A group of coal mines wants a hydraulic drilling and bolting jumbo from us: a self-propelled rig with two drills that bolts the roof and both sides right behind the cutting machine. Today the crews do it with hand-held drills under bare roof. The roadways are 3.5 m high and 4.5 m wide, up to 6.4 m at junctions, and some roof holes lean forward by up to 15°. Both drills must work at once, each with 315 Nm at 430 rpm, 13 kN of thrust and 1 m of travel per push. The rods are B19 hexagon with a 60 mm shank, up to 50 kg a string, flushed with mine water: 1 m³/h at up to 12 bar. One person works at each drill and needs footing for 1,500 N, up to 1.3 m above the floor. The roof over them has to be held with at least 70 kN meanwhile.

Getting there is half the job. The shaft cage takes a chassis up to 1.4 m wide and 4.6 m long. Once assembled, the rig has to pass 2.1 m gaps, climb 12° on muddy floor and make 2 km/h. Keep it under 10 t. The section gives us 45 kW at 660 or 1,140 V, 50 Hz. The rig carries its own 50 m of trailing cable, which is 40 mm thick and must not be bent tighter than six diameters. There is firedamp, so the electrics need approval for that, and gas must cut the power.

We'd build 60 a year, and works cost should stay near €140,000. Processes and suppliers are up to you.

The designer's answer:

**Reaching 6.4 m from a chassis that fits a cage**

1. **Load cases.** The outermost roof holes lie about 3 m off centre, far outside any track that fits the cage. Each drill pushes back with 13 kN there, so tipping matters as much as strength. The two spindles take 2 × 315 Nm × 45 rad/s = 28 kW of the 45.

2. **Chassis.** Muddy floor calls for tracks. They stand 900 mm apart with 300 mm shoes: 1,200 over the tracks, 1,260 over the lashing rings. Motor and pumps stand lengthwise in the frame between them. Each 10,500 Nm drive pulls 10,500 / 0.229 = 46 kN. The slope asks 8.8 t × 9.81 × sin 12° = 18 kN in all; the rest is for mud and turning. Both chain runs can load an idler with 92 kN, so its recoil spring is preloaded to (905 − 770) × 690 = 93 kN.

3. **Booms.** Upright drill masts on cross slides would need over 2 m of travel each, from a base 1.4 m wide. I choose two booms that fan sideways from low pins, 4 to 65° from upright. A fixed boom of 1,920 mm puts an upright hole only 1.5 m off centre under a 3.5 m roof. A 1,480 mm telescope takes that to 3.5 m.

4. **Telescope.** The inner boom is 125 mm square S460 tube with a 19 mm wall, since a square tube carries the feed's twist on flat bronze pads. The cylinder lies inside it. The tube passes the boom's root, so the boom turns on two stub pins instead of one through-pin.

5. **Aiming.** Upright and side holes together ask for about 150° between boom and feed. A single cylinder would keep only about a quarter of its best lever at the ends. So a cylinder levels the feed through 70°, and a rotary actuator rolls it ±90°. The nose that carries both booms pitches forward 19°, and each feed trims ±7°.

**Keeping the rig on its tracks**

6. **Mast.** Standing free, the rig would tip at about 10.3 kN at full reach (an estimate, to be tested). Ballast for the missing 2.7 kN is 2.7 × 3.07 / 0.6 = 14 kN, or 1.4 t, which breaks the 10 t limit. Instead, the roof support braces the rig. An 80 mm cylinder at 17 MPa sets a beam against the roof with 85 kN, and a 90 mm one below takes that to the floor. The beam sways and rocks on a cross, so a sloping roof only pushes the mast.

7. **Interlock.** Until the mast cylinder reaches 16 MPa (80 kN), both spindles stand still, and feed, extension and telescope get only 4 MPa. That is 4 × 3,848 / 2 = 7.7 kN at the drill, before weight and friction.

8. **Jacks.** The feeds push down 1.3 m ahead of the front idlers, so two 45 kN jacks stand under the nose.

**Pushing, turning and flushing the rod**

9. **Feed.** A direct cylinder with 1 m of stroke is over 2 m long when out; the feed frame is 1,726 mm. A 500 mm cylinder with leaf chains doubles its travel.

10. **Drill head.** A 130 cm³ orbital motor gives 315 Nm at about 15 MPa, before losses, without a gearbox. Tapered roller bearings in an oil bath take the thrust. Water enters between two 20 bar seals, with a drain between them and the oil seal. The chuck is separate because it wears.

**What each axis needs and has**

- Swing: 13 kN × 3.56 m = 46 kNm, about 70 with the boom's weight (estimate). The cylinder holds 275 kN × 0.287 m = 79 kNm.
- Levelling: braced with up to 19 kN on the rock, the feed asks 19 kN × 0.483 m = 9.2 kNm, plus its weight. The cylinder pushes back with 134 kN × 0.104 m = 13.9 kNm.
- Rollover: the same 9.2 kNm plus weight. It holds 10.5 kNm, which leaves little room and is to be tested, and turns the unloaded feed with 4.4. A safe margin is missed: the actuator must be a size stronger, chosen once the feed is weighed. Today's clears the saddle by 2 mm, so a wider one moves the saddle outward, and the longer lever counts in the choice.
- Pitch: about 113 kN at 19° with both drills working (estimate), against 166 kN.
- Feed: 13 kN. It has 10 MPa × 3,848 / 2 = 19 kN, about 14 after weight and friction (estimate).
- Extension: 25.5 kN, about 19 on the rock (estimate), so the brace jaws stay seated under full thrust. At full reach the swing valves yield at about 16 kN, which leaves the jaws only some 2.

**Footing, power and hoses**

11. **Platforms.** Open, they span 3.8 m, so they must fold to pass a 2.1 m gap. Folded, they stand 610 mm off centre. A load of 1,500 N at the outer edge makes 1,500 × 1.53 = 2.3 kNm, and the wing cylinder holds 4.9, which leaves room for the wing's own weight. The lift moves the deck from 780 to 1,480 mm.

12. **Hydraulics.** One 45 kW motor drives a 130 cm³ pump: 191 L/min. At 21 MPa that would take 67 kW, so the pump is load-sensing with a power limit. Both drills together use 112 L/min.

13. **Control.** Hand-lever valves on both sides of the column replace electric ones. They avoid an approved coil on every axis and keep the cost down.

14. **Firedamp.** Starter, motor, lamps and monitor are bought certified. Methane, oil level, oil temperature, the reel's end or any of ten stop buttons drops the contactor. Lock valves then hold the cylinders, and the travel brakes close.

15. **Cable and hoses.** The reel's 520 mm drum keeps the cable's centre at a 280 mm radius, above the 240 allowed. Hoses to each feed run in a wrap that parts into three flat bundles on the boom's back, to pass the platform. Its free loop is over 2.6 m long, where the joints ask about 2.2.

**Making 60 a year**

- Frame, column, booms and feeds: laser-cut S355 plate (plasma-cut where it is 38 mm thick) and sawn tube, welded. Sixty sets do not pay for casting patterns. Welding draws the holes, so pin holes are reamed afterwards.
- Covers and tank: laser-cut S235 sheet, folded where needed, with weld nuts where the sheet is too thin for a thread.
- Pins: turned 42CrMo4, with induction-hardened and ground shanks.
- Bushes: turned bronze, replaceable.
- Spindle: hardened stainless 420, because water runs through it. Chuck: hardened 42CrMo4, broached.
- Bought: 26 cylinders, track parts, motors, pumps, valves, rotary actuators and electrics.

**Assembly and service**

1. Weld, ream and paint; press in the bushes.
2. Fit the idlers with their caged springs, the rollers and drives; close the tracks.
3. Mount power unit, tank, starter and reel.
4. Bolt on the column with its mast, then fit the platform's lift cylinder and tie.
5. Build the booms on the bench and pin them to the nose; hang the nose on the column and bolt on the jacks. Build the feeds on the bench too, and screw them to their rotary actuators. Tighten the guide blocks once they have lined up on their rods.
6. Add platforms and roof beam, and connect the power unit's hoses; then fit housing, console, seat and valve banks, connect the other hoses and the cables, fill and test.

Boom pads are shimmed from outside, under bolted covers. With the slide up, a grease gun reaches the chain wheels through holes in the feed's cheeks.

**Check against the brief**

- Cage: met, 1.26 × 4.05 m with column and booms off. Every hose and trip cable between them must be disconnected.
- 2.1 m gap: the steelwork meets it at 1.65 m over the drill heads; the flushing hoses loop farther out and are to be tried. The roof bars overhang the feeds, so the mast travels about 150 mm above its rests, some 2.95 m high.
- Mass: met, 8.8 t, and still under 9.5 t with oil and rods.
- Speed: 2.3 km/h takes travel motors of about 74 cm³ at the pump's full flow, before leakage. Their displacement isn't fixed yet, so 2 km/h isn't shown until the order names it. 12° slope: met on pull; grip in mud to be tested. Driving onto it from level floor is missed: the raised jack feet clear 230 mm, 1.32 m ahead of the tracks' first contact, where 1.32 × tan 12° asks 281. The jacks must sit at least 60 mm higher, with as much more stroke.
- Roof height and junction width: met. Upright holes start 0.73 m off centre; nearer ones must lean. The beam ends run out 650 mm: with 450, the roof bars would stand in the feed's way between about 0.95 and 1.15 m. Full out, their tubes still overlap the sleeves by 0.41 m.
- Side holes: within the ±90° roll; sideways thrust to be tested.
- 15° forward lean: met, 19°. The jacks must be up first.
- Torque, speed and 1 m travel: met by rating for each drill. Both at full torque and speed take 17 MPa × 112 L/min = 32 kW before losses, so working at once within the main pump's 42 kW is to be tested. Thrust: 14 kN estimated, to be tested with a 50 kg string.
- Rods: met; the hexagon chuck and the seat below it take the 60 mm shank.
- Water: met by the pump's rating, 1 m³/h at up to 12 bar for both drills together.
- Roof load: met in force, 85 kN less some 4 kN of mast and beam. If the mast leaks down, the interlock acts at 16 MPa: 80 − 4 = 76 kN, which leaves room for a heavier beam. At 14 MPa it would act only at about 66. The cover is missed: the bars reach at most 1.4 m either side of the middle, so the outer part of each platform has no support above it. Each beam end needs a fold-out bar there, behind the feed, and a stronger tube; the beam's bending has to be worked out. The mast gives way at 90 kN. Half of that on the bars' outer ends, 0.85 m beyond the sleeve, makes 45 × 0.85 = 38 kNm, and at the platform's edge, 1.3 m beyond it, 45 × 1.3 = 58 kNm; today's tube yields at about 43.
- Footing: met, 1,500 N and 1.48 m; a rail along the front edge is missed.
- 45 kW: to be tested. The fan's gear pump draws on the same motor: 24 L/min × 6 MPa = 2.4 kW, about 2.8 with losses. So the main pump is limited to 42 kW, since 45 would overload the motor. The tank holds under a minute of full flow, so oil temperature is to be tested.
- Trailing cable: length met, since three layers hold over 55 m. The bend is met on the drum with 280 mm, and only just inside it, where the ramp to the anchor gives exactly 240 and must be rolled no tighter. It is missed at the fairlead: a sideways pull can bend the cable tighter round its 76 mm rollers, so it must be laid out straight behind the rig. Guides of 240 mm radius or more must replace the rollers. At today's height the lower one would hang to 0.36 m, 1.76 m behind the tracks' last contact. That clears only 11.6°, so it would strike the floor below a 12° slope. Their height, and room for the water hose beside them, have to be worked out.
- Firedamp: gas cuts the motor's power, which alone would leave trailing cable, starter and lamps live. So cable, plug and slip ring have a pilot core, through which the monitor opens the section's switch too; the mines have still to confirm that their switches take one. The monitor has its own battery, or it would go dark with the supply and keep it off. Cooler, gear pump and return filter stand behind vented covers, where light alloy may be refused, so they are of steel, iron and copper. Approval still to be obtained.
- Cost: not costed; a priced parts list with welding and assembly hours has to be set against the €140,000 before release. Welded plate, bought cylinders and lever valves serve it.
- Volume: 60 a year suits these processes.

Known weak spots: the inner boom may see about 270 MPa when braced aslant (estimate). At its wall S355 would yield at 345, only 1.3 times that, so it is S460: 440 / 270 = 1.6. Roofs above 3.9 m are out of the mast's reach and must be packed first: the interlock keeps both spindles still until the mast is set, or such roofs would be drilled unheld. The platforms have no rail along their front edge, where the operators face the drills. Each needs a lift-out one, clear of boom and feed. On the front beam it would stand 13 mm behind the boom's hose clamps, and crush a hand. Set 100 mm clear of them, it leaves 0.43 m to stand in and has no beam under it, so the deck's depth and frame have to be worked out. The belly clears 250 mm, but the raised mast foot only 170 and the track guards 125.

**To be done next**

The model that follows doesn't have what the first two ask. Release waits for all three.

1. Size and draw the fold-out roof bars with their tubes, the platforms' front rails and the stronger rollover actuator.
2. Place and draw the cable guides and the higher jacks.
3. Try the interlock, settle gas trip and metals with the mines and the approval body, and price the parts list with its hours.

design.py (build123d, millimetres) builds the pieces and their assembly, and ends with product, the parts list, where each made piece names the folder of its shop programs. Part 1 of 6:

FILE: design.py
"""Twin-boom crawler bolting rig. The nose points to -y; the origin lies on the floor between the front jacks.
Paired parts are drawn for the right side (+x), and the left ones are their mirror places."""
import functools
import math
from collections import namedtuple

from build123d import *



# Stock plate
T1, T3, T5, T6, T10, T13, T16, T19, T25, T38 = 0.91, 3.04, 4.76, 6.35, 9.53, 12.7, 15.88, 19.05, 25.4, 38.1
CLEAR = {6: 6.6, 8: 9, 10: 11, 12: 13.5, 16: 17.5, 20: 22}  # clearance holes; a hole drawn at a thread's own size is tapped
PITCH = {6: 1, 8: 1.25, 10: 1.5, 12: 1.75, 16: 2, 20: 2.5}
RUN, TIGHT, CLOSES = 0.1, 0.09, 0.05  # a pin is this much under its hole, a bush this much over its seat, and its bore closes by this much when pressed
KEEPER = 12  # from a pin's surface to its keeper screw
PIN_HEAD, STUB_SCREWS = 8, range(0, 360, 60)
BLOCK_WAYS, BLOCK_SCREWS, BLOCK_NIPPLE = (-39, -13, 13, 39), [(-26, 0), (26, 0)], 62  # of a hose block: its screws stand between its ways

SWING = {-1: 49, 1: 54.5}  # from upright
TELESCOPE = {-1: 430, 1: 550}
LEVEL = {-1: -3, 1: 1}  # the feed's top turned inward from the boom's line
FEED = {-1: 500, 1: 0}  # of the slide; the drill goes twice as far
EXTENSION_OUT = 140
REACH = {-1: 410, 1: 290}  # of the roof beam's ends
ROCK = 10

# Ranges and strokes
PITCH_RANGE, SWING_RANGE, LEVEL_RANGE, ROLLOVER, TRIM, FOLD, SWAY, SWIVEL = 19, (4, 65), (-5, 65), 90, 7, 90, 8, 20
TELESCOPE_STROKE, EXTENSION_STROKE, FEED_STROKE, LIFT_STROKE, BEAM_STROKE = 1480, 1170, 500, 700, 650
JACK_STROKE, JACK_OUT, FOOT_STROKE, MAST_RISE, RECOIL, GRIP_STROKE = 310, 230, 250, 400, 45, 25  # jacks and mast foot reach 80 below the tracks

# Undercarriage
HALF_WIDTH, TRACK_X, SHOE_WIDTH = 600, 450, 300
WHEEL_Z, IDLER_Y, SPROCKET_Y, CHAIN_R = 290, 1250, 3307, 229
LINKS, TEETH, LINK_HALF, BUSH_D = 41, 21, 35, 34
BEAM_W, BEAM_H, BEAM_WALL, BEAM_BOTTOM, BEAM_FRONT, BEAM_REAR = 200, 180, 12, 216, 1560, 3040
ROLLER_R, ROLLER_DROP, ROLLER_YS, CARRIER_Y = 55, 65, range(1620, 2901, 320), 2420
ROLLER_BOLTS = [(x, y) for x in (-68, 68) for y in (-42, 42)]
YOKE_SHOE, YOKE_H, SEAT_D, SEAT_T, STOP_D, STOP_X, STOP_Y = (-45, 85), 50, 148, T25, 50, 48, 2705  # the idler's slides, and the seat of its spring
SPRING_D, SPRING_WIRE, SPRING_LENGTH, TOOTH_FLARE = 148, 36, 770, 30
SPRING_UP = BEAM_BOTTOM + BEAM_H / 2 - WHEEL_Z  # the spring lies in the middle of the beam, above the idler's axle
DRIVE_FACE = TRACK_X - BEAM_W / 2
DRIVE_SCREWS, SPROCKET_SCREWS = (235, 12, 15), (280, 12, 15)  # circle, count, first angle; their friction passes the drive's torque and the chain's pull
DRIVE_EARS = [(170, 10), (0, 170)]  # y, z from the sprocket
GUARD_YS, GUARD_SEAM, GUARD_BOTTOM, GUARD_TOP, RING_YS = (1190, 1572, 2086, 3020), 3, 125, 370, (1670, 2920)
TENSION_Y, TENSION_HOLE = sum(GUARD_YS[1:3]) / 2, 50  # the way to the tensioner's grease valve

# Main frame
FRAME_X, FRAME_FRONT, FRAME_REAR, CLEARANCE, DECK_Z = 290, 1170, 3710, 250, 690
FLOOR, FRAME_IN = DECK_Z + T19, FRAME_X - T25
CROSS_YS, CROSS_Z, CROSS_W, CROSS_H = (1760, 2720), 318, 200, 80
TUB_Z, RAMP_Y, TAIL_Y, RAMP_TOP, SILL_Z = 300, 4280, 4830, 470, 490
TUB_X, TUB_FLOOR = HALF_WIDTH - T19, TUB_Z + T19
RAMP_ANGLE = math.degrees(math.atan2(RAMP_TOP - TUB_Z, TAIL_Y - RAMP_Y))
COLUMN_BOLTS = [(x, z) for x in (-240, 240) for z in range(310, 641, 55)]  # their friction passes the booms' roll from the column to the frame

# Power unit
MOTOR_Z, MOTOR_FACE, MOTOR_FEET_X, MOTOR_FEET_YS, MOTOR_HEIGHT = 760, 2960, 178, (3109, 3420), 225  # IEC 225M
BELL_LENGTH, BELL_PCD, BELL_ANGLES = 250, 400, [22.5 + 45 * k for k in range(8)]  # IEC flange FF400
PUMP_LENGTH, PUMP_BOLTS = 340, 80.8  # SAE D four-bolt flange
TANK_X, TANK_W, TANK_FRONT, TANK_LENGTH, TANK_H = 405, 270, 2500, 1130, 450
TANK_BOLTS = [(x, y) for x in (-95, 95) for y in (-30, TANK_LENGTH + 30)]
COOLER_AT, COOLER_BOLTS = (-470, 2780), [(x, y) for x in (-45, 45) for y in (-290, 290)]
WATER_AT, WATER_BOLTS = (-430, 3400), [(x, y) for x in (-85, 85) for y in (-110, 110)]
STARTER_AT, STARTER_SIZE, STARTER_WALL = (-380, 4345, 530), (320, 660, 620), 12
STARTER_BOLTS = [(x, y) for x in (-142, 142) for y in (-355, 355)]
REEL_Y, REEL_Z, REEL_D, REEL_X, REEL_WIDTH, DRUM_D, REEL_PCD, REEL_FOOT = 4190, 770, 870, 170, 400, 520, 170, 90
# The trailing cable runs into the drum on a tangent, and half round inside it to its anchor; it is nowhere bent tighter than six diameters
CABLE_D, CABLE_R, ANCHOR_D, ANCHOR_LENGTH, ENTRY_W, ENTRY_ANGLE = 40, 240, 60, 80, 54, 105
FIRST_TURN = (DRUM_D + CABLE_D) / 2
ENTRY_X, ENTRY_Z = FIRST_TURN - CABLE_R, (ANCHOR_D - REEL_WIDTH) / 2
RAMP_R, RAMP_W, RAMP_SWEEP = CABLE_R - CABLE_D / 2, ENTRY_W - 2, 170
PLUG_Y, PLUG_D, EARTH_AT = 5560, 104, (-390, 650)

# Housing and driver's place
HOOD_TOP, HOOD_FRONT, HOOD_EAVE, HOOD_R = 1260, 2420, 1200, 20
HOOD_X = HALF_WIDTH - T5
SIDE_BOX = [(HOOD_FRONT, 1115), (2000, 1115), (1870, 980), (1870, FLOOR)]
SIDE_BOX_X = 330
VENTS = {"rear": (3430, 470, 4), "front": (2780, 600, 5)}  # middle, width, slots in a row
VENT_Z, VENT_H, DOOR_Y, DOOR_Z, DOOR_W, DOOR_H = 965, 410, 4355, 850, 690, 590
DOOR_HINGE_ZS, DOOR_SCREWS = (-205, 0, 205), [(DOOR_W / 2 - 14, v) for v in (-170, 170)]
HOOD_SEAM, SEAM_W, SEAM_ZS = 2, 46, (750, 960, 1170)
SEAM_YS = (HOOD_FRONT + T5 + SEAM_W / 2, FRAME_REAR - SEAM_W / 2, FRAME_REAR + SEAM_W / 2, TAIL_Y - T5 - SEAM_W / 2)
HOOD_TABS = [(2150, FLOOR), (3140, FLOOR), (3800, SILL_Z), (4760, SILL_Z)]
TAB_HOLE = 35
LID_YS, LID_W, LID_L = (2840, 3625, 4410), 840, 740
EYE_X, EYE_YS, HEAD_LAMP_AT, HEAD_LAMP_BOLTS = 490, (2760, 3690, 4670), (490, 2520), [(0, -45), (0, 45)]
SEAT_X, SEAT_FRONT, SEAT_Z, SEAT_Y = 250, 1760, 940, 1960
SEAT_BOLTS = [(x, y) for x in (-170, 170) for y in (-160, 250)]
CONSOLE_FRONT, CONSOLE_REAR, CONSOLE_TOP = 1180, 1400, 1270
CONSOLE_Y = (CONSOLE_FRONT + CONSOLE_REAR) / 2

# Column, mast and roof beam
COLUMN_X, COLUMN_FRONT, COLUMN_BASE, COLUMN_TOP = 183, 560, 330, 2210
COLUMN_BACK = FRAME_FRONT - T25 - T19
VALVE_Y, VALVE_PITCH, BANKS = 1080, 45, {7: 2010, 3: 1700}  # sections: height; the lower bank ends 150 above the raised deck, clear of a foot
STRIP_Y, STRIP_ZS, CANOPY_X = 685, range(1400, 2151, 125), 320
EAR, MONITOR_Z, INTERLOCK_Z, STATION_AT = 48, 2100, 1930, (120, 1750)  # on the column's back
PILOT_UP, PILOT_OUT = (-128, 1095), (0, 1830)  # the mast's pilot hose passes its shelf, and the column's back
MAST_Y, MAST_SHELF, MAST_MOUTH, MAST_OUTER, MAST_WALL, MAST_INNER, MAST_LENGTH = 980, 750, 2330, 180, 6, 140, 1690
REST_OFFSET, REST_TOP, MAST_PAD_Z = 150, 2450, 2285
# The beam stands on a cross: it rocks fore and aft on the pin through it, and the cross sways sideways on two more
ROCK_Z, CROSS_SIZE, CROSS_PIN_D, SWAY_STOP = 3288, (200, 220, 50), 30, (95, 90)
SWAY_SPRINGS, SWAY_POCKET, SWAY_POCKET_DEPTH = [(x, y) for x in (-65, 65) for y in (-55, 55)], 36, 36
CROSS_CLAMPS = [(x, y) for x in (-35, 35) for y in (-90, 90)]  # for the screws that hold it on the mill
SLEEVE_HALF, SLEEVE_W, SLEEVE_H, SLEEVE_R, BEAM_PIN_X, BEAM_BLOCK_X = 580, 100, 170, 16, 530, 280
ROCK_HEIGHT = (CROSS_SIZE[2] / 2 + SLEEVE_R + (SLEEVE_W - SLEEVE_R) * math.sin(math.radians(ROCK))) / math.cos(math.radians(ROCK)) - SLEEVE_R
SWAY_HEIGHT = CROSS_SIZE[2] / 2 * math.cos(math.radians(SWAY)) + CROSS_SIZE[0] / 2 * math.sin(math.radians(SWAY)) + T16
MAST_TOP, SLEEVE_Z = ROCK_Z - SWAY_HEIGHT - T19, ROCK_HEIGHT + SLEEVE_H / 2
END_W, END_H, END_LENGTH, END_X, END_PIN = 82, 152, 1070, 590, 70
BAR_D, BAR_WALL, BAR_LENGTH, BAR_TAIL, BAR_STEM, PEG_Y = 76, 16, 1170, 330, 130, -430
BAR_EYE, BAR_SLEEVE_D, BAR_SLEEVE_WALL, BAR_SLEEVE_YS = (66, (SLEEVE_H - BAR_D) / 2), 88.9, T6, (-300, 100)  # the bars' tops lie level with the beam's

# Platform
GUIDE_D, BLOCK, BLOCK_LENGTH, BLOCK_BORE, WIPER, GUIDE_BUSH, ROD_SHIM = 45, 70, 130, 53, 5, 55, 2
GUIDE_SCREWS = [(u, v) for u in (-27, 27) for v in (-45, 45)]  # across a guide block, and along it
RAIL_X, RAIL_Y, RAIL_FOOT = 220, 591, 740
POST_X, POST_W, POST_FRONT, POST_DEPTH, POST_BOTTOM, ARM_Z, ARM_LENGTH = 295, 80, 556, 120, 790, 1370, 274
LIFT_Y, TIE_H, ARM_STOP_Y = 775, 60, 640
SLOT_HALF, SLOT_GUARD_HALF, SLOT_GUARD_X, SLOT_GUARD_SCREWS = 45, 52, COLUMN_X + 2 + T5 / 2, [(38, -25), (38, 25)]
WING_PIN, WING_CRANK, WING_TOP_PIN, WING_CYLINDER_Y = (370, 880), (-65, 65), (295, 1320), 728
WING_EYE = (30, 60)
WING_FORK = WING_EYE[1] / 2 + 1 + T19
WING_BOSS_YS = (POST_FRONT, WING_CYLINDER_Y + WING_FORK + 1)  # the wing's cylinder works between its two bosses
WING_ROOT, WING_TIP, WING_FRONT, WING_REAR, WING_DECK = 345, 1756, 474, 1074, 780
WING_BEAM_W, WING_BEAM_H, WING_END_W, WING_END_H = 50, 100, 100, 130
FENCE_XS, FENCE_Y, FENCE_TOP, FENCE_ZS, GATE_X, GATE_YS, GATE_TOP = (632, 1730), 1049, 1745, (975, 1185, 1435, 1705), 1820, (510, 980), 1790
POLE_D, POLE_WALL, RUNG_D, SOCKET_D, SOCKET_WALL = 34, 3, 27, 42, 3.5
POST_COLLAR, POST_COLLAR_Z = (42.4, 4, 80), 1280  # pipe, wall, length

# Nose bracket and jacks
BOOM_Y, NOSE_GAP, NOSE_BOTTOM, ROOT, SWING_BASE = 330, 224, 290, (110, 520), (440, 375)
NOSE_FACE, NOSE_BACK = BOOM_Y - NOSE_GAP / 2 - T25, BOOM_Y + NOSE_GAP / 2 + T25
PITCH_PIN, PITCH_LUG, PITCH_BASE = (535, 400), (515, 830), (675, 1260)  # y, z
PIVOT_D, PIVOT_SEAT, PIVOT_BOSS, PIVOT_BUSH, PIVOT_X = 60, 70, 100, 45, COLUMN_X - T19 / 2  # each side pitches on a pin in double shear
PITCH_EYE, NOSE_WEB_H, NOSE_KNEE, NOSE_LID_Z, PIN_BOSS_D = 50, 110, 45, 390, 112
RIB_X, EAR_XS = PITCH_EYE / 2 + 1 + T25 / 2, [PIVOT_X + side * (PIVOT_BOSS / 2 + 1 + T25 / 2) for side in (-1, 1)]
JACK_X, JACK_FLANGE, FOOT_D, FOOT_H, MAST_FOOT_H, MAST_FOOT_Z = 172, 330, 145, 50, 60, 170
BALL_D, BALL_NECK, BALL_SUNK, RETAINER_SCREWS = 60, 34, 16, (94, 4, 45)  # every foot swivels on a ball
JACK_BOLTS, FOOT_BOLTS = ([(x, y) for x in (-u, u) for y in (-u, u)] for u in (40, 58))
BASE_PORTS = {"telescope": [(0, -33), (0, 33)], "mast": [(-35, -35), (35, -35)], "foot": [(-25, 0), (25, 0)]}
BRACKET_BOLTS = [(x, z) for x in (-72, 72) for z in (360, 420)]

# Boom: z along it from the root pin, x toward its underside
BOOM, INNER, BOOM_WALL, INNER_WALL, BOOM_TAIL, BOOM_LENGTH, BOOM_CLOSED = 150, 125, 10, 19, -67, 1780, 1920
INNER_R = 1.5 * INNER_WALL  # hot-finished tube: its corners leave a flat for the pads
SWING_LUG, COLLAR_Z, TUBE_END, COVER_ZS, COVER_SIZE = (190, 1410), 1290, 1410, (1435, 1715), (124, 124)
PAD_W, PAD_L, PAD_T, PAD_R, PAD_SHIFT, PAD_SHIM = 70, 60, 27, 2, 15, 1.21
COVER_SCREWS = [(x, z) for x in (-50, 50) for z in (-48, -16, 16, 48)]
BOOM_BLOCK_Z, BUSH_LENGTH = 480, 35
WRAP_D, WRAP_MOUTH, BOOM_MOUTH, CLIP_HEIGHT, CLIP_SCREWS = 76, (90, 592, 1700), (24, 592, 1700), 52, [(0, -32), (0, 32)]
BUNDLE_D, BUNDLE_XS, CLAMP_H, CLAMP_SEAT, TUBE_CLAMP_Z, COLLAR_CLAMP = 44, (-58, 0, 58), 48, 41, 800, (160, 1480)  # on the boom's back
CLAMP_SCREWS = [(x / 2, 0) for x in BUNDLE_XS[::2]]
# Boom head and horn: from the head pin
NECK, HEAD_WIDTH, TRUNNION, HORN_TIP, HORN_R = -135, 156, (200, -25), (195, 375), 105
ROLL_SCREWS, ROLL_OUT_SCREWS, ROLL_DOWELS, ROLL_OUT_R = (186, 12, 15), (120, 8, 22.5), (120, 2, 90), 78  # circle, count, first angle
HORN_HALF, TRUNNION_SCREWS = HEAD_WIDTH / 2 + 1 + T25, STUB_SCREWS[::2]

# Feed: x outward from the head pin, y from its own middle, z along the drill
FEED_Y, FEED_BOTTOM, FEED_TOP, FEED_HALF = -55, -1526, 200, 133
SADDLE_X, BACK_X, BACK_HALF = 82, 98, 126
TRIM_Y, TRIM_STUDS, TRIM_BASE, TRIM_TIP = -50, [(y, z) for y in (-55, 55) for z in (-160, 160)], (-100, -255), (100, -255)
TRIM_PIN_D, SADDLE_SPOTS = 28, [(TRIM_Y, 70), *TRIM_STUDS]  # the stud beside the pin holds the carrier down at its upper guide blocks
REAR_ROD, FRONT_ROD, CARRIER_BLOCK_ZS = (BACK_X + T16 + BLOCK / 2, 90), (342, 100), (-485, -80)
CARRIER_RIB_Y, CARRIER_RIB_H, CARRIER_RIB_TOP = 39, 40, -300  # either side of the extension cylinder, within the notch of the feed's foot
TABLE_X = FRONT_ROD[0] + BLOCK / 2
CHEEK_XS, SLOT_X, SLOT_ZS = (172, 302), 236, [35 - 147 * k for k in (0, 1, 2, 3, 6.3, 7.3, 8.3, 9.3)]
RAM_X, SPINE_Y, SLIDE_ZS, SHEAVE_R, SHEAVE_W, ANCHOR_Z = 252, 41, (-1490, -480), 40, 22, -740
CARRIAGE_Z, CARRIAGE_LENGTH, DRILL_X, SHELF_Z = -1340, 300, 483, 45
JAW_BOLTS, FRAME_BLOCK, SKIRT_CLIP, CARRIER_STOP_Z = [(388, 55), (418, 108)], (237, -650), (140, -215), -1400
# Rod gripper: y from the drill's axis. At the end of their stroke, as drawn, its jaws form a bore that guides the turning rod; they clamp only a coupling, which is thicker
GRIP_SIZE, GRIP_FACE, GRIP_BORE, GRIP_BODY, GRIP_PISTON = (48, 40, 44), 0.5, 24, (65, 69, 45), (20.5, 30.5)
GRIP_Y = GRIP_FACE + GRIP_SIZE[1] + GRIP_STROKE + 1
GRIP_SCREWS = [(x, GRIP_Y + y) for x in (-25, 25) for y in (14, 56)]
# Drill head: z from the motor's face
DRILL_D, SPIGOT_D, DRILL_H, DRILL_PCD, CAP_PCD, RETAINER_PCD = 175, 135, 195, 156, 120, 83
SPINDLE_D, BEARING_D, BEARING_W, BEARING_ZS, SEAL_D, SEAL_ZS, WATER_Z = 50, 80, 20, (30, 120), 65, (152, 207, 240), 227
DRAIN_Z, FILL_Z, LEVEL_Z = 1 + T25 / 2, 150, 147  # the oil drains under the lower bearing, and stands over the upper one
MOTOR_SEAL, CAP_SEAL = (82, 2), (80, 2.5)  # O-rings: bore, cord
SEAL_DEPTH, SEAL_WIDTH = 0.76, 1.35  # of an O-ring's recess, in cords
ROD_SEAT, SPINDLE_TOP, CHUCK_TOP, CHUCK_D, CHUCK_HEX, CHUCK_SHANK, SET_SCREW_Z, PLUNGER_Z = 265, 287, 325, 50, 30, 18.5, 278, 305
SAE_A_PILOT, SAE_A_BOLTS, SHAFT_D, KEY_W, KEY_TO, ROD_HEX = 82.55, 53.2, 32, 10, 19.4, 19.2  # SAE A motor face; B19 hexagon rod

S235, S355, S460, CRMO, SHAFTING, BRONZE = "mild steel S235", "structural steel S355", "structural steel S460", "alloy steel 42CrMo4", "hardened shaft steel", "phosphor bronze"
SS304, SS420 = "stainless steel 304", "stainless steel 420"
WHITE, GREY, RED, BLACK, BLUE, DARK = "#ebe8dc paint", "#46505c paint", "#dc3a22 paint", "#1c1d1f paint", "#1f5fa8 paint", "#34373b paint"
X, Y, Z = Vector(1, 0, 0), Vector(0, 1, 0), Vector(0, 0, 1)
FACES, CUT = (X, Y, -X, -Y), Mode.SUBTRACT


def turned(point, degrees, about=(0, 0)):
    """A point of a plane, turned anticlockwise."""
    c, s, u, v = math.cos(math.radians(degrees)), math.sin(math.radians(degrees)), point[0] - about[0], point[1] - about[1]
    return about[0] + u * c - v * s, about[1] + u * s + v * c


def moved(point, by):
    return point[0] + by[0], point[1] + by[1]


def circle_of(pcd, count, start=0):
    return [turned((pcd / 2, 0), start + 360 * k / count) for k in range(count)]


# Cylinders. z runs from the base pin or face to the rod's end; tail and gland are the barrel's ends; an eye is (pin, width); lever is a pinned one's shortest;
# mpa is the relief setting of its valve section, in a system of 21 MPa, and rated what it holds before its own valves yield; the mast's yield sooner.
Ram = namedtuple("Ram", "bore rod tail gland closed stroke base tip thread lever mpa rated", defaults=(None, None, 16, None, 16, 25))


def pinned(bore, rod_d, tail, gland, base, pivot, lug, angles, *eyes, **pressures):
    """A cylinder from base to a lug that turns about pivot between two angles."""
    tips = [turned(lug, a, pivot) for a in angles]
    short, long = sorted(math.dist(base, tip) for tip in tips)
    lever = min(abs((Vector(tip) - Vector(base)).normalized().cross(Vector(pivot) - Vector(base)).Z) for tip in tips)
    return Ram(bore, rod_d, tail, gland, math.floor(short), math.ceil(long) - math.floor(short), *eyes, lever=lever, **pressures)


SWING_RAM = pinned(100, 56, 38, 980, SWING_BASE, ROOT, moved(SWING_LUG, ROOT), [-a for a in SWING_RANGE], (50, NOSE_GAP - 2), (50, BOOM - 2), mpa=21, rated=35)
PITCH_RAM = pinned(110, 45, 38, 380, PITCH_BASE, PITCH_PIN, PITCH_LUG, (0, PITCH_RANGE), (50, 2 * (COLUMN_X - T19 - BUSH_LENGTH - 2)), (50, PITCH_EYE), mpa=21)
LEVEL_RAM = pinned(90, 45, -330, 45, TRUNNION, (0, 0), HORN_TIP, LEVEL_RANGE, None, (40, HEAD_WIDTH), mpa=21)
TRIM_RAM = pinned(50, 25, 19, 140, TRIM_BASE, (TRIM_Y, 0), TRIM_TIP, (-TRIM, TRIM), (28, 66), (28, 66), mpa=7)
WING_RAM = pinned(63, 32, 46, 300, WING_TOP_PIN, WING_PIN, moved(WING_CRANK, WING_PIN), (0, FOLD), WING_EYE, WING_EYE)
TELESCOPE_RAM = Ram(70, 45, 0, 1700, BOOM_CLOSED + NECK - BOOM_TAIL, TELESCOPE_STROKE, thread=20, mpa=21)
EXTENSION_RAM = Ram(50, 36, 0, 1450, FEED_TOP - FEED_BOTTOM - EXTENSION_OUT, EXTENSION_STROKE, mpa=13)
FEED_RAM = Ram(70, 40, 0, 1000, SLIDE_ZS[1] + BLOCK_LENGTH - T19 - FEED_BOTTOM, FEED_STROKE, mpa=10)
LIFT_RAM = Ram(63, 45, 0, 1000, ARM_Z + (POST_W - TIE_H) / 2 - COLUMN_BASE, LIFT_STROKE, thread=20)
MAST_RAM = Ram(80, 56, 0, 1600, REST_TOP - MAST_SHELF, MAST_TOP - REST_TOP + MAST_RISE, thread=20, mpa=17)
BEAM_RAM = Ram(50, 32, 24, 900, BEAM_PIN_X + END_X - END_PIN, BEAM_STROKE, (30, SLEEVE_W - 16.4), (30, END_W - 16.4))
JACK_RAM = Ram(60, 36, -360, 25, JACK_FLANGE - JACK_OUT - FOOT_H + BALL_SUNK, JACK_STROKE)
FOOT_RAM = Ram(90, 56, -360, 20, COLUMN_BASE - T25 - MAST_FOOT_Z - T19 - MAST_FOOT_H + BALL_SUNK, FOOT_STROKE)
GRIP_RAM = Ram(25, 16, 0, GRIP_BODY[1], GRIP_BODY[1] + 1, GRIP_STROKE, mpa=21)
MAST_SET, MAST_YIELD, UNBRACED = 16, 18, 4  # MPa: the mast counts as set; it gives way to the roof; feed, extension and telescope push no harder until it is set


# ---------------------------------------------------------------- the parts list, and features that many pieces share

PIECES, TAPS = {}, []


def listed(entry):
    """Enters a make_ function in the parts list under its own name, and builds it once."""
    def enter(make):
        @functools.cache
        def piece():
            TAPS.clear()
            shape = make()
            PIECES[piece.title] = {**entry, **({"threads": TAPS[:]} if TAPS else {})} if "bought" in entry else {"folder": make.__name__[5:], **entry}
            return shape
        piece.title = make.__name__[5:].replace("_", " ").capitalize()
        return piece
    return enter


def made(material, finish):
    return listed({"material": material, "finish": finish})


def bought(name, finish, kg, material="steel"):
    return listed({"bought": name, "finish": finish, "material": material, "grams": round(1000 * kg)})


def at(point, way=Z, across=None):
    """The place whose z runs along way from point."""
    return Plane(point, x_dir=across or (Y if abs(Vector(way).X) > 0.999 else X), z_dir=way).location


def span(u0, u1, v0, v1, r=0, mode=Mode.ADD):
    """A rectangle between limits."""
    with Locations(((u0 + u1) / 2, (v0 + v1) / 2)):
        RectangleRounded(abs(u1 - u0), abs(v1 - v0), r, mode=mode) if r else Rectangle(abs(u1 - u0), abs(v1 - v0), mode=mode)


def holes(d, *spots):
    with Locations(*spots):
        Circle(d / 2, mode=CUT)


def keeper(d, spot, angle=90):
    return moved(turned((d / 2 + KEEPER, 0), angle), spot)


def pin_hole(d, spot, angle=90):
    """A pin's hole, and the tapped one for its keeper screw."""
    holes(d, spot)
    holes(8, keeper(d, spot, angle))


def belt(*corners):
    """Lines and arcs anticlockwise round corners (u, v) and circles (u, v, r); a negative r is a hollow."""
    discs = [(Vector(c[0], c[1]), c[2] if len(c) > 2 else 0) for c in corners]
    outward = [math.atan2((b - a).Y, (b - a).X) + math.asin((r - q) / (b - a).length) - math.pi / 2 for (a, r), (b, q) in zip(discs, discs[1:] + discs[:1])]
    rim = lambda k, angle: discs[k][0] + Vector(math.cos(angle), math.sin(angle)) * discs[k][1]
    edges = []
    for k, (_, r) in enumerate(discs):
        sweep = (outward[k] - outward[k - 1]) % math.tau - math.tau * (r < 0)
        if r:
            edges.append(Edge.make_three_point_arc(*(rim(k, outward[k - 1] + sweep * f) for f in (0, 0.5, 1))))
        edges.append(Edge.make_line(rim(k, outward[k]), rim((k + 1) % len(discs), outward[k])))
    return edges


def outline(*corners, mode=Mode.ADD):
    add(Face(Wire(belt(*corners))), mode=mode)


def plate(sketch, t):
    """A flat piece, about z = 0."""
    with BuildPart() as p:
        extrude(sketch.sketch, amount=t / 2, both=True)
    return p.part


def strip(w, h, t, r=0):
    with BuildSketch() as s:
        span(-w / 2, w / 2, -h / 2, h / 2, r)
    return plate(s, t)


def pad(d, hole, t):
    with BuildSketch() as s:
        Circle(d / 2)
        holes(hole, (0, 0))
    return plate(s, t)


def folded(t, r, *corners):
    """The section (x, z) of a folded sheet along its middle line, with the inner radius r."""
    with BuildSketch(Plane.XZ) as s:
        with BuildLine():
            FilletPolyline(*corners, radius=r + t / 2)
        trace(line_width=t)
    return s.sketch


def hollow(w, h, wall, r=0):
    """The section of a rectangular tube, its corners rounded by r or two walls."""
    r = r or 2 * wall
    with BuildSketch() as s:
        RectangleRounded(w, h, r)
        RectangleRounded(w - 2 * wall, h - 2 * wall, r - wall, mode=CUT)
    return s.sketch


def box_tube(w, h, wall, length, r=0):
    with BuildPart() as p:
        extrude(hollow(w, h, wall, r), amount=length)
    return p.part


def round_tube(d, wall, length, coped=0, ends=(0, 1)):
    """A tube along z. With coped, length runs between the middles of the cross tubes, along x, that its ends are notched for."""
    with BuildPart() as p:
        short = [math.sqrt(coped ** 2 - (d - 2 * wall) ** 2) / 2 if coped and k in ends else 0 for k in (0, 1)]
        rod(d, (0, 0, short[0]), (0, 0, length - short[1]))
        rod(d - 2 * wall, (0, 0, 0), (0, 0, length), CUT)
        for k in ends if coped else ():
            rod(coped, (-d, 0, k * length), (d, 0, k * length), CUT)
    return p.part


def section(*corners):
    """Half a section (r, z), to be revolved."""
    return Face(Wire.make_polygon([(r, 0, z) for r, z in corners]))


def ring(outer, inner, length, edge=1):
    """A turned ring from z = 0, chamfered at all four edges."""
    a, b = outer / 2, inner / 2
    with BuildPart() as p:
        revolve(section((b + edge, 0), (a - edge, 0), (a, edge), (a, length - edge), (a - edge, length), (b + edge, length), (b, length - edge), (b, edge)), Axis.Z)
    return p.part


def greased(boss):
    """A boss with a nipple's hole into the room between its two bushes."""
    size = boss.bounding_box().size
    with BuildPart() as p:
        add(boss)
        drilled(8, -X, size.X / 2, (size.X / 2, 0, size.Z / 2))
    return p.part


def block(x0, x1, y0, y1, z0, z1, r=0, mode=Mode.ADD):
    """A block between limits, its edges rounded by r."""
    solid = Solid.make_box(abs(x1 - x0), abs(y1 - y0), abs(z1 - z0), Plane((min(x0, x1), min(y0, y1), min(z0, z1))))
    add(solid.fillet(r, solid.edges()) if r else solid, mode=mode)


def rod(d, start, end, mode=Mode.ADD):
    way = Vector(end) - Vector(start)
    add(Solid.make_cylinder(d / 2, way.length, Plane(start, z_dir=way)), mode=mode)


def drilled(d, way, depth, *mouths):
    """Holes from their mouths along way."""
    add([Solid.make_cylinder(d / 2, depth, Plane(mouth, z_dir=way)) for mouth in mouths], mode=CUT)


def tapped(d, way, depth, *mouths):
    drilled(d, way, depth, *mouths)
    TAPS.extend({"male": False, "d": d, "pitch": PITCH[d], "from": list(m), "to": list(Vector(m) + way * depth)} for m in mouths)


def threaded(d, start, end, male=True, pitch=None):
    """Lists a bought piece's own thread along its z axis."""
    TAPS.append({"male": male, "d": d, "pitch": pitch or PITCH[d], "from": [0, 0, start], "to": [0, 0, end]})


def hexagon(flats, z0, z1):
    add(Solid.extrude(Face(Wire.make_polygon(on_z(z0, circle_of(flats / math.cos(math.pi / 6), 6)))), Z * (z1 - z0)))


def on_z(z, spots):
    return [(u, v, z) for u, v in spots]


def flanged_pin(d, length, screws=(0,)):
    """A pivot pin, its head on z = 0, with a lead-in and holes for its keeper screws."""
    r, head = (d - RUN) / 2, d / 2 + KEEPER + 9
    with BuildPart() as p:
        revolve(section((0, -length), (r - 1, -length), (r, 2 - length), (r, 0), (head - 0.5, 0), (head, 0.5), (head, PIN_HEAD - 1), (head - 1, PIN_HEAD), (0, PIN_HEAD)), Axis.Z)
        drilled(CLEAR[8], Z, PIN_HEAD, *on_z(0, [keeper(d, (0, 0), a) for a in screws]))
    return p.part


def stud(length, d=28):
    """A headed sleeve for an M16 bolt, which something turns or slides on; its head stands on z = 0."""
    r, bore, head = d / 2 - RUN, CLEAR[16] / 2, d / 2 + 9
    with BuildPart() as p:
        revolve(section((bore, -length), (r - 0.5, -length), (r, 0.5 - length), (r, 0), (head - 0.5, 0), (head, 0.5), (head, PIN_HEAD - 1), (head - 1, PIN_HEAD), (bore, PIN_HEAD)), Axis.Z)
    return p.part


def guide_rod(gap):
    """It is short of the welded gap by a shim."""
    length = gap - ROD_SHIM
    with BuildPart() as p:
        rod(GUIDE_D, (0, 0, 0), (0, 0, length))
        drilled(16, Z, 36, (0, 0, 0))
        drilled(16, -Z, 36, (0, 0, length))
    return p.part


def eye(size, z):
    """A cylinder's cross tube along y, with its bush."""
    d, width = size
    rod(1.6 * d, (0, -width / 2, z), (0, width / 2, z))
    rod(d, (0, -width, z), (0, width, z), CUT)


def barrel_d(ram):
    return ram.bore + (20 if ram.rated > 25 else 10 if ram.bore <= 70 else 14)


def base_ports(ram, spots, length, width=0):
    """Banjo fittings on a barrel's base; width: that is a square block, which holds the valves."""
    if width:
        with BuildSketch(mode=Mode.PRIVATE) as s:
            RectangleRounded(width, width, 14)
            holes(ram.thread, (0, 0))
        extrude(s.sketch, amount=0.4 * ram.bore + 20)
    for spot in spots:
        rod(19, (*spot, ram.tail + 1), (*spot, ram.tail - length))


def gland_flange(ram, width, thickness, bolts, d):
    with BuildSketch(mode=Mode.PRIVATE) as s:
        RectangleRounded(width, width, 14)
        holes(ram.bore, (0, 0))
        holes(CLEAR[d], *bolts)
    extrude(s.sketch, amount=thickness)


def barrel(ram, ports=True):
    """A cylinder's barrel with base and gland; ports: a holding-valve block and a port boss on its +x side."""
    outer, cap = barrel_d(ram), 0.4 * ram.bore + (0 if ram.base or ram.tail else 20)
    with BuildPart() as p:
        revolve(section((0, ram.tail), (outer / 2 - 3, ram.tail), (outer / 2, ram.tail + 3), (outer / 2, ram.gland - 2), (outer / 2 - 2, ram.gland), (ram.rod / 2 + RUN, ram.gland),
                        (ram.rod / 2 + RUN, (top := ram.tail + cap + 0.4 * ram.bore + ram.stroke + 1)), (ram.bore / 2, top), (ram.bore / 2, ram.tail + cap), (0, ram.tail + cap)), Axis.Z)
        if ports:
            block(ram.bore / 2 + 2, outer / 2 + 28, -22, 22, ram.tail + 30, ram.tail + 100, 3)
            rod(24, (ram.bore / 2 + 2, 0, ram.gland - 60), (outer / 2 + 22, 0, ram.gland - 60))
            rod(12, (outer / 2 + 12, 0, ram.tail + 95), (outer / 2 + 12, 0, ram.gland - 60))
        if ram.base:
            rod(ram.base[0], (0, 0, ram.base[0] / 2), (0, 0, ram.tail + 1))
            eye(ram.base, 0)
        elif not ram.tail:
            tapped(ram.thread, Z, 36, (0, 0, 0))
    return p.part


def piston_rod(ram, ball=False):
    """Piston, rod and end; z = 0 at the rod's pin, ball or end face."""
    foot = ram.tail + 0.4 * ram.bore + (0 if ram.base or ram.tail else 20) + 0.5 - ram.closed
    with BuildPart() as p:
        rod(ram.bore - 2 * RUN, (0, 0, foot), (0, 0, foot + 0.4 * ram.bore))
        rod(ram.rod, (0, 0, foot), (0, 0, -0.6 * BALL_D if ball else -ram.tip[0] / 2 if ram.tip else 0))
        if ball:
            rod(BALL_NECK, (0, 0, -0.6 * BALL_D), (0, 0, 0))
            Sphere(BALL_D / 2 - RUN / 2)
        elif ram.tip:
            eye(ram.tip, 0)
        else:
            tapped(ram.thread, -Z, 36, (0, 0, 0))
    return p.part


def ram_name(ram, more="counterbalance valves"):
    return f"double-acting hydraulic cylinder {ram.bore}/{ram.rod} x {ram.stroke:.0f}, rated {ram.rated} MPa, with {more}"


@functools.cache
def bolt(d, length):
    """ISO 4017 hexagon bolt, class 8.8: the head stands on z = 0. Every bolt and screw is set with thread locker, which also seals those of the tank."""
    flats, height = {6: (10, 4), 8: (13, 5.3), 10: (16, 6.4), 12: (18, 7.5), 16: (24, 10), 20: (30, 12.5)}[d]

    def make():
        with BuildPart() as p:
            hexagon(flats, 0, height)
            rod(d, (0, 0, 0), (0, 0, -length))
        return p.part
    piece = listed({"bought": f"ISO4017 M{d}x{length}"})(make)
    piece.title = f"Bolt M{d}x{length}"
    return piece


@functools.cache
def screw(d, length):
    """ISO 4762 socket cap screw, class 12.9."""
    head, key = {6: (10, 5), 8: (13, 6), 10: (16, 8), 12: (18, 10), 16: (24, 14), 20: (30, 17)}[d]

    def make():
        with BuildPart() as p:
            rod(head, (0, 0, 0), (0, 0, d))
            rod(d, (0, 0, 0), (0, 0, -length))
            with BuildSketch(Plane.XY.offset(d)):
                RegularPolygon(key / 2, 6, major_radius=False)
            extrude(amount=-0.55 * d, mode=CUT)
        return p.part
    piece = listed({"bought": f"ISO4762 M{d}x{length}"})(make)
    piece.title = f"Screw M{d}x{length}"
    return piece


@functools.cache
def weld_nut(d):
    """DIN 977, behind sheet that is too thin for a thread; it gives each screw a diameter of thread and more."""
    flats, height, flange, thick = {8: (13, 10, 22.5, 2), 10: (16, 13, 26.5, 2.5), 16: (24, 19.5, 36.5, 4)}[d]

    def make():
        with BuildPart() as p:
            hexagon(flats, 0, height)
            rod(flange, (0, 0, 0), (0, 0, thick))
            tapped(d, -Z, height, (0, 0, height))
        return p.part
    piece = listed({"bought": f"flanged weld nut DIN 977 M{d}", "finish": WHITE, "material": "steel"})(make)
    piece.title = f"Weld nut M{d}"
    return piece


def nut(d, flats, height):
    with BuildPart() as p:
        hexagon(flats, 0, height)
        drilled(d, Z, height, (0, 0, 0))
    return p.part


@listed({"bought": "ISO4032 M16"})
def make_nut():
    return nut(16, 24, 14.8)


@listed({"bought": "ISO4032 M24"})
def make_cage_nut():  # drawn up to the tie rod's shoulder, it preloads the recoil spring to 93 kN, as much as the drive can pull on the idler
    return nut(24, 36, 21.5)


@bought("grease nipple DIN 71412 A, M8", "zinc steel", 0.005)
def make_grease_nipple():
    with BuildPart() as p:
        revolve(section((0, -6), (4, -6), (4, 4), (2.3, 7), (3.25, 9.5), (2, 12), (0, 12)), Axis.Z)
        hexagon(9, 0, 4)
    threaded(8, 0, -6)
    return p.part

# ---------------------------------------------------------------- main frame

@made(S355, GREY)
def make_belly_plate():
    with BuildSketch() as s:
        span(-FRAME_IN, FRAME_IN, FRAME_FRONT, SPROCKET_Y - 220)
        holes(60, (0, 1500), (0, 2250))
    return plate(s, T25)


@made(S355, GREY)
def make_frame_side():  # the arch lets a socket and the hoses reach the travel drive
    with BuildSketch() as s:
        span(FRAME_FRONT, FRAME_REAR, CLEARANCE, DECK_Z)
        holes(310, (SPROCKET_Y, WHEEL_Z))
        with Locations(*[(y, CROSS_Z) for y in CROSS_YS]):
            RectangleRounded(CROSS_W + 0.4, CROSS_H + 0.4, 20, mode=CUT)
    return plate(s, T25)


@made(S355, GREY)
def make_cross_member():
    return box_tube(CROSS_W, CROSS_H, 10, 2 * DRIVE_FACE)


@made(S355, GREY)
def make_front_plate():
    with BuildSketch() as s:
        span(-FRAME_X, FRAME_X, CLEARANCE, FLOOR)
        holes(20, *COLUMN_BOLTS)
        span(-130, 130, 480, 640, 40, CUT)
    return plate(s, T25)


@made(S355, GREY)
def make_rear_bulkhead():
    with BuildSketch() as s:
        span(-TUB_X, TUB_X, TUB_Z, FLOOR)
        span(-200, 200, 380, 600, 50, CUT)
        holes(10, EARTH_AT)
    return plate(s, T19)


@made(S355, GREY)
def make_motor_bearer():
    with BuildSketch() as s:
        span(-FRAME_IN, FRAME_IN, -50, 50)
        holes(CLEAR[16], (-MOTOR_FEET_X, 0), (MOTOR_FEET_X, 0))
    return plate(s, T25)


@made(S355, GREY)
def make_deck():
    with BuildSketch() as s:
        span(-HALF_WIDTH, HALF_WIDTH, FRAME_FRONT, FRAME_REAR)
        span(-240, 240, 2150, FRAME_REAR + 50, 40, CUT)
        span(-240, 240, CONSOLE_FRONT + 50, CONSOLE_REAR - 30, 30, CUT)
        holes(12, *[moved(b, (TANK_X, TANK_FRONT)) for b in TANK_BOLTS], *[moved(b, COOLER_AT) for b in COOLER_BOLTS], *[moved(b, WATER_AT) for b in WATER_BOLTS])
    return plate(s, T19)


@made(S355, GREY)
def make_skirt():
    with BuildSketch() as s:
        outline((SIDE_BOX[-1][0], 655), (SPROCKET_Y + 90, 410, -225), (SPROCKET_Y + 325, TUB_Z), (RAMP_Y, TUB_Z), (TAIL_Y, RAMP_TOP), (TAIL_Y, SILL_Z), (FRAME_REAR, SILL_Z), (FRAME_REAR, DECK_Z), (SIDE_BOX[-1][0], DECK_Z))
    return plate(s, T19)


@made(S355, GREY)
def make_tub_floor():
    return strip(2 * TUB_X, RAMP_Y - 6 - FRAME_REAR - T19, T19)


@made(S355, GREY)
def make_tub_ramp():
    with BuildSketch() as s:
        span(-TUB_X, TUB_X, 0, 570)
    return plate(s, T19)


@made(S355, GREY)
def make_hood_tab():
    with BuildSketch() as s:
        outline((-35, 0), (35, 0), (15, TAB_HOLE, 20), (-15, TAB_HOLE, 20))
        holes(10, (0, TAB_HOLE))
    return plate(s, T13)


@made(S355, GREY)
def make_starter_bearer():
    with BuildSketch() as s:
        span(-STARTER_SIZE[0] / 2, STARTER_SIZE[0] / 2, -40, 40)
        holes(12, *{(x, 0) for x, _ in STARTER_BOLTS})
    return plate(s, T19)


@made(S355, GREY)
def make_starter_cheek():
    reach = STARTER_BOLTS[1][1] + 40
    rear = STARTER_AT[1] + reach
    with BuildSketch() as s:
        outline((STARTER_AT[1] - reach, TUB_FLOOR), (RAMP_Y - 40, TUB_FLOOR), (rear, 470), (rear, STARTER_AT[2] - T19), (STARTER_AT[1] - reach, STARTER_AT[2] - T19))
    return plate(s, T13)


@made(S355, GREY)
def make_reel_stand():
    return box_tube(100, 160, 8, REEL_Z - REEL_FOOT - T19 - TUB_FLOOR)


@made(S355, GREY)
def make_reel_stand_cap():
    with BuildSketch() as s:
        RectangleRounded(120, 270, 15)
        holes(16, (0, -110), (0, 110))
    return plate(s, T19)


# ---------------------------------------------------------------- undercarriage

YOKE_BACK, SEAT_BACK = BEAM_FRONT - T19 - RECOIL - IDLER_Y, STOP_Y - STOP_D / 2 - IDLER_Y  # from the idler's axle
SPRING_FRONT = SEAT_BACK - SEAT_T - SPRING_LENGTH


@made(S355, GREY)
def make_track_beam():
    with BuildPart() as p:
        extrude(hollow(BEAM_W, BEAM_H, BEAM_WALL), amount=BEAM_REAR - BEAM_FRONT)
        drilled(12, -Y, BEAM_WALL, *[(x, BEAM_H / 2, y + v - BEAM_FRONT) for y in ROLLER_YS for x, v in ROLLER_BOLTS])
        drilled(12, Y, BEAM_WALL, *[(x, -BEAM_H / 2, CARRIER_Y + v - BEAM_FRONT) for x, v in ROLLER_BOLTS])
        drilled(STOP_D, Y, BEAM_H, *[(side * STOP_X, -BEAM_H / 2, STOP_Y - BEAM_FRONT) for side in (-1, 1)])
        drilled(CLEAR[12], -Y, BEAM_WALL, (0, BEAM_H / 2, SEAT_BACK - SEAT_T / 2 + IDLER_Y - BEAM_FRONT))
        drilled(TENSION_HOLE, X, BEAM_W, (-BEAM_W / 2, 0, TENSION_Y - BEAM_FRONT))
    return p.part


@made(S355, GREY)
def make_idler_plate():  # ends the idler's recoil
    with BuildSketch() as s:
        span(-BEAM_W / 2, BEAM_W / 2, -90, BEAM_BOTTOM + BEAM_H - WHEEL_Z, 5)
        holes(SEAT_D + 3, (0, SPRING_UP))
    return plate(s, T19)


@made(S355, GREY)
def make_idler_guide():  # the yoke's shoe slides in the slot, forward as the chain wears
    rear = BEAM_FRONT - T19 - IDLER_Y
    with BuildSketch() as s:
        outline((-110, -60), (-60, -85), (rear, -85), (rear, 100), (-30, 100), (-110, 60))
        span(-130, YOKE_SHOE[1] + RECOIL + 10, -YOKE_H / 2 - 0.3, YOKE_H / 2 + 0.3, 6, CUT)
    return plate(s, T25)


@made(S355, GREY)
def make_spring_stop():  # two are welded through each beam, behind the spring's seat
    with BuildPart() as p:
        rod(STOP_D, (0, 0, 0), (0, 0, BEAM_H))
    return p.part


@made(S355, GREY)
def make_drive_plate():
    with BuildSketch() as s:
        outline((-420, BEAM_BOTTOM + 30 - WHEEL_Z), (0, 0, 150), *[(*ear, 40) for ear in DRIVE_EARS], (-420, BEAM_BOTTOM + BEAM_H - 30 - WHEEL_Z))
        holes(191, (0, 0))
        holes(CLEAR[16], *circle_of(*DRIVE_SCREWS))
    return plate(s, T19)


@made(S355, GREY)
def make_drive_stay():  # ties the drive plate to the frame against the chain's pull
    return strip(DRIVE_FACE - T19 - FRAME_X, 60, T19)


def guard(k, hole=0):
    """One of a track's three guards, counted from the front."""
    with BuildPart() as p:
        extrude(folded(T6, 10, (GUARD_BOTTOM - GUARD_TOP + T6 / 2, 0), (0, 0), (0, HALF_WIDTH - T6 / 2 - TRACK_X - BEAM_W / 2)), amount=(GUARD_YS[k + 1] - GUARD_YS[k] - GUARD_SEAM) / 2, both=True)
        if hole:
            drilled(hole, Z, 2 * T6, (WHEEL_Z + SPRING_UP - GUARD_TOP + T6 / 2, 0, -T6))
    return p.part


@made(S235, GREY)
def make_front_guard():
    return guard(0)


@made(S235, GREY)
def make_middle_guard():
    return guard(1, TENSION_HOLE)


@made(S235, GREY)
def make_track_guard():
    return guard(2)


@made(S355, GREY)
def make_guard_stay():  # one stands behind each seam and each lashing ring, and takes its pull to the beam
    return strip(HALF_WIDTH - T6 - TRACK_X - BEAM_W / 2, 90, T25)


@bought("weld-on lashing ring 3 t", RED, 1.1)
def make_lashing_ring():
    with BuildPart() as p:
        with Locations((0, 0, 14)):
            Torus(52, 11)
        block(-66, -32, -30, 30, 0, 30, 4)
    return p.part


def chain_pins():
    """The pins (y, z) of a track chain from the sprocket's back, over the carrier roller and round the idler."""
    path = belt((SPROCKET_Y, WHEEL_Z, CHAIN_R), (CARRIER_Y, BEAM_BOTTOM + BEAM_H + ROLLER_DROP, ROLLER_R + LINK_HALF + 1.5), (IDLER_Y, WHEEL_Z, CHAIN_R))
    chord = math.sin(math.tau / TEETH) / (math.tau / TEETH)
    runs = [edge.length * (chord if edge.geom_type == GeomType.CIRCLE else 1) for edge in path]
    pins = []
    for k in range(LINKS):
        s, i = (CHAIN_R * chord * math.pi / 2 + k * sum(runs) / LINKS) % sum(runs), 0
        while s > runs[i]:
            s, i = s - runs[i], i + 1
        pins.append(path[i] @ (s / runs[i]))
    return pins


@bought("steel track group: 41 links of 135 pitch, 300 triple-grouser shoes", "#232426 paint", 345)
def make_track_chain():
    pins = chain_pins()
    with BuildPart() as shoe:
        with BuildSketch():
            span(-63, 63, -LINK_HALF - 8, -LINK_HALF)
            for u in (-48, 0, 48):
                outline((u - 4, CHAIN_R - WHEEL_Z), (u + 4, CHAIN_R - WHEEL_Z), (u + 8, -LINK_HALF - 8), (u - 8, -LINK_HALF - 8))
        extrude(amount=SHOE_WIDTH / 2, both=True)
        with BuildSketch(Plane.XY.offset(20), Plane.XY.offset(-45)):
            outline((-48, -LINK_HALF), (48, -LINK_HALF), (60, 0), (54, LINK_HALF), (-54, LINK_HALF), (-60, 0))
        extrude(amount=25)
    with BuildPart() as p:
        add([Pos((a + b) / 2) * Rot(0, 0, math.degrees(math.atan2((b - a).Y, (b - a).X))) * shoe.part for a, b in zip(pins, pins[1:] + pins[:1])])
        with Locations(*pins):
            Cylinder(BUSH_D / 2, 98)
    return p.part

@bought("track sprocket, 21 teeth, forged and hardened", DARK, 22)
def make_sprocket():
    with BuildSketch() as s:
        Circle(CHAIN_R + 8)
        root, flare = BUSH_D / 2 + 2, math.radians(TOOTH_FLARE)  # the flanks open, so that a bush swings clear about the pin before it
        mouth = root / math.cos(flare) + 20 * math.tan(flare)
        with PolarLocations(CHAIN_R + 1.9, TEETH):
            outline((0, 0, root), (20, -mouth), (20, mouth), mode=CUT)
        holes(241, (0, 0))
        holes(CLEAR[16], *circle_of(*SPROCKET_SCREWS))
    return plate(s, T25)


TRAVEL = "hydraulic travel drive: axial piston motor, two-stage planetary gearbox 48:1, spring-applied brake, 10500 Nm"
HUB_FLANGE = TRACK_X - T25 / 2 - DRIVE_FACE


@bought(TRAVEL, DARK, 48)
def make_travel_motor():
    with BuildPart() as p:
        revolve(section((0, -52), (85, -52), (95, -42), (95, 0), (135, 0), (135, 24), (100, 24), (100, 40), (70, 40), (70, 170), (0, 170)), Axis.Z)
        tapped(16, Z, 24, *on_z(0, circle_of(*DRIVE_SCREWS)))
    return p.part


@bought(TRAVEL, DARK, 47)
def make_travel_hub():
    with BuildPart() as p:
        revolve(section((70.1, 40.2), (120, 40.2), (120, HUB_FLANGE - 24), (160, HUB_FLANGE - 24), (160, HUB_FLANGE), (120.4, HUB_FLANGE), (120.4, 215), (112, 230), (0, 230), (0, 170.2), (70.1, 170.2)), Axis.Z)
        tapped(16, -Z, 24, *on_z(HUB_FLANGE, circle_of(*SPROCKET_SCREWS)))
        for spot in circle_of(190, 12):
            rod(16, (*spot, 230), (*spot, 238))
    return p.part


IDLER = "track idler group with yoke, grease tensioner and a tie rod for its spring"


@bought(IDLER, DARK, 38)
def make_idler_yoke():  # x to the rear: shoes, fork, cross-head, grease cylinder with its valve, and the tie rod that guides and cages the spring
    valve, half, line = TENSION_Y - IDLER_Y, BEAM_W / 2 - T25 - 0.5, lambda x, z=0: (x, SPRING_UP, z)
    with BuildPart() as p:
        rod(50, (0, 0, -60), (0, 0, 60))
        for side in (-1, 1):
            block(YOKE_SHOE[0], YOKE_BACK, -45, 45, side * 50, side * half)
            block(*YOKE_SHOE, -YOKE_H / 2, YOKE_H / 2, side * 60, side * (BEAM_W / 2 - 1))
        block(YOKE_BACK - 30, YOKE_BACK, SPRING_UP - 88, SPRING_UP + 88, -half, half)
        rod(60, line(YOKE_BACK), line(valve))
        rod(90, line(YOKE_BACK + 110), line(SPRING_FRONT))
        rod(SPRING_D, line(SPRING_FRONT - 20), line(SPRING_FRONT))
        rod(16, line(valve, -62), line(valve, 62))
        rod(SPRING_D - 2 * SPRING_WIRE - 6, line(SPRING_FRONT), line(SEAT_BACK - SEAT_T - RECOIL - 25))
        rod(30, line(SPRING_FRONT), line(SEAT_BACK))
        rod(24, line(SEAT_BACK), line(SEAT_BACK + 30))
    TAPS.append({"male": True, "d": 24, "pitch": 3, "from": list(line(SEAT_BACK)), "to": list(line(SEAT_BACK + 30))})
    return p.part


@bought("compression spring for a track idler, wire 36, 148 across, 17 active turns, 905 free, 690 N/mm, ends ground, shot-peened and preset", "blackened steel", 53, "spring steel")
def make_recoil_spring():  # 19 turns, solid at 684; 124 kN and 760 MPa at the idler's stop. Drawn as its envelope, like the other springs
    return round_tube(SPRING_D, SPRING_WIRE, SPRING_LENGTH)


@made(S355, DARK)
def make_spring_seat():
    with BuildPart() as p:
        add(pad(SEAT_D, 30.4, SEAT_T))
        drilled(12, -Y, 24, (0, SEAT_D / 2, 0))
    return p.part


@bought(IDLER, DARK, 42)
def make_idler_wheel():
    tread = CHAIN_R * math.cos(math.tau / TEETH) - LINK_HALF
    half = [(25.1, 49.7), (55, 49.7), (65, 15), (150, 15), (160, 45), (tread, 45), (tread, 18), (205, 15)]
    with BuildPart() as p:
        revolve(section(*half, *[(r, -z) for r, z in half[::-1]]), Axis.Z)
    return p.part


@bought("sealed track roller with end collars", DARK, 13)
def make_track_roller():
    with BuildPart() as p:
        rod(2 * ROLLER_R, (-48, 0, -ROLLER_DROP), (48, 0, -ROLLER_DROP))
        for side in (-1, 1):
            rod(2 * ROLLER_R + 14, (side * 47, 0, -ROLLER_DROP), (side * 54, 0, -ROLLER_DROP))
            rod(50, (0, 0, -ROLLER_DROP), (side * 88, 0, -ROLLER_DROP))
            block(side * 56, side * 88, -25, 25, -ROLLER_DROP, 0)
            block(side * 56, side * 88, -56, 56, -14, 0)
        drilled(CLEAR[12], -Z, 14, *on_z(0, ROLLER_BOLTS))
    return p.part


# ---------------------------------------------------------------- power unit

MOTOR_FOOT, BELL_SPOTS = 32, [turned((BELL_PCD / 2, 0), a) for a in BELL_ANGLES]
PUMP_SPOTS = [(u * PUMP_BOLTS, v * PUMP_BOLTS) for u in (-1, 1) for v in (-1, 1)]
MOTOR, PUMP = "flameproof induction motor IEC 225M B35, 45 kW, 660/1140 V, 1470 rpm", "variable axial piston pump 130 cm3, load-sensing with a 21 MPa cut-off and a 42 kW limit, SAE D, splined SAE A through drive"


@bought(MOTOR, BLUE, 335, "cast iron")
def make_main_motor():  # z along the shaft from the flange, y up
    with BuildPart() as p:
        revolve(section((0, -600.1), (30.1, -600.1), (30.1, -480.1), (115.8, -480.1), (115.8, -199.9), (30.1, -199.9), (30.1, 5), (175, 5), (175, 0), (225, 0), (225, -22), (150, -22), (150, -90), (190, -110), (190, -570), (215, -570), (215, -700), (185, -730), (0, -730)), Axis.Z)
        with BuildSketch(Plane.XY.offset(-120)):
            with PolarLocations(200, 24):
                Rectangle(30, 7)
        extrude(amount=-440)
        for side in (-1, 1):
            block(side * 140, side * 215, -MOTOR_HEIGHT, -MOTOR_HEIGHT + MOTOR_FOOT, -115, -500)
            block(side * 140, side * 158, -MOTOR_HEIGHT, -100, -115, -500)
        block(-120, 120, 170, 380, -150, -390, 15)
        rod(70, (0, 300, -385), (0, 300, -450))
        drilled(19, Y, MOTOR_FOOT, *[(side * MOTOR_FEET_X, -MOTOR_HEIGHT, MOTOR_FACE - y) for side in (-1, 1) for y in MOTOR_FEET_YS])
        drilled(19, -Z, 22, *on_z(0, BELL_SPOTS))
    return p.part


@bought(MOTOR, "steel", 95)
def make_main_motor_rotor():
    with BuildPart() as p:
        rod(60, (0, 0, -600), (0, 0, 140))
        rod(230, (0, 0, -480), (0, 0, -200))
        block(21, 34, -9, 9, 15, 125)
    return p.part


@bought("flexible jaw coupling, size 65, bored 60 and 44.45 with keyways", "blackened steel", 11)
def make_pump_coupling():
    with BuildPart() as p:
        revolve(section((29.99, 50), (58, 50), (58, 125), (68, 125), (68, 185), (50, 185), (50, 235), (22.23, 235), (22.23, 170), (0, 170), (0, 140), (29.99, 140)), Axis.Z)
        block(20, 34.3, -9, 9, 50, 140, mode=CUT)
        block(15, 27.3, -5.55, 5.55, 170, 235, mode=CUT)
    return p.part


@bought("bell housing 450, IEC 225 to SAE D", DARK, 38, "cast iron")
def make_bell_housing():
    with BuildPart() as p:
        revolve(section((150, 5.5), (175.05, 5.5), (175.05, 0), (225, 0), (225, 20), (168, 20), (138, BELL_LENGTH), (76.2, BELL_LENGTH), (76.2, BELL_LENGTH - 28), (125, BELL_LENGTH - 28)), Axis.Z)
        drilled(CLEAR[16], Z, 20, *on_z(0, BELL_SPOTS))
        tapped(20, -Z, 28, *on_z(BELL_LENGTH, PUMP_SPOTS))
    return p.part


@bought(PUMP, DARK, 58, "cast iron")
def make_main_pump():
    with BuildPart() as p:
        revolve(section((0, -12.7), (76.1, -12.7), (76.1, 0), (88, 0), (88, PUMP_LENGTH), (0, PUMP_LENGTH)), Axis.Z)
        block(-102, 102, -102, 102, 0, 22)
        block(-125, 125, -55, 55, 100, 230, 8)
        block(-45, 45, 60, 140, 90, 300, 8)
        drilled(44.6, Z, 155, (0, 0, -12.7))
        drilled(SAE_A_PILOT + 0.05, -Z, 7, (0, 0, PUMP_LENGTH))
        drilled(16, -Z, 34, (0, 0, PUMP_LENGTH))
        drilled(124.2, Z, 120.2, (0, 0, 139.9))
        drilled(CLEAR[20], Z, 22, *on_z(0, PUMP_SPOTS))
        tapped(10, -Z, 24, (-SAE_A_BOLTS, 0, PUMP_LENGTH), (SAE_A_BOLTS, 0, PUMP_LENGTH))
    return p.part


@bought(PUMP, "steel", 14)
def make_main_pump_shaft():
    with BuildPart() as p:
        rod(44.4, (0, 0, -75), (0, 0, 140))
        rod(124, (0, 0, 140), (0, 0, 260))
        block(14, 27, -5.55, 5.55, -70, -14)
    return p.part
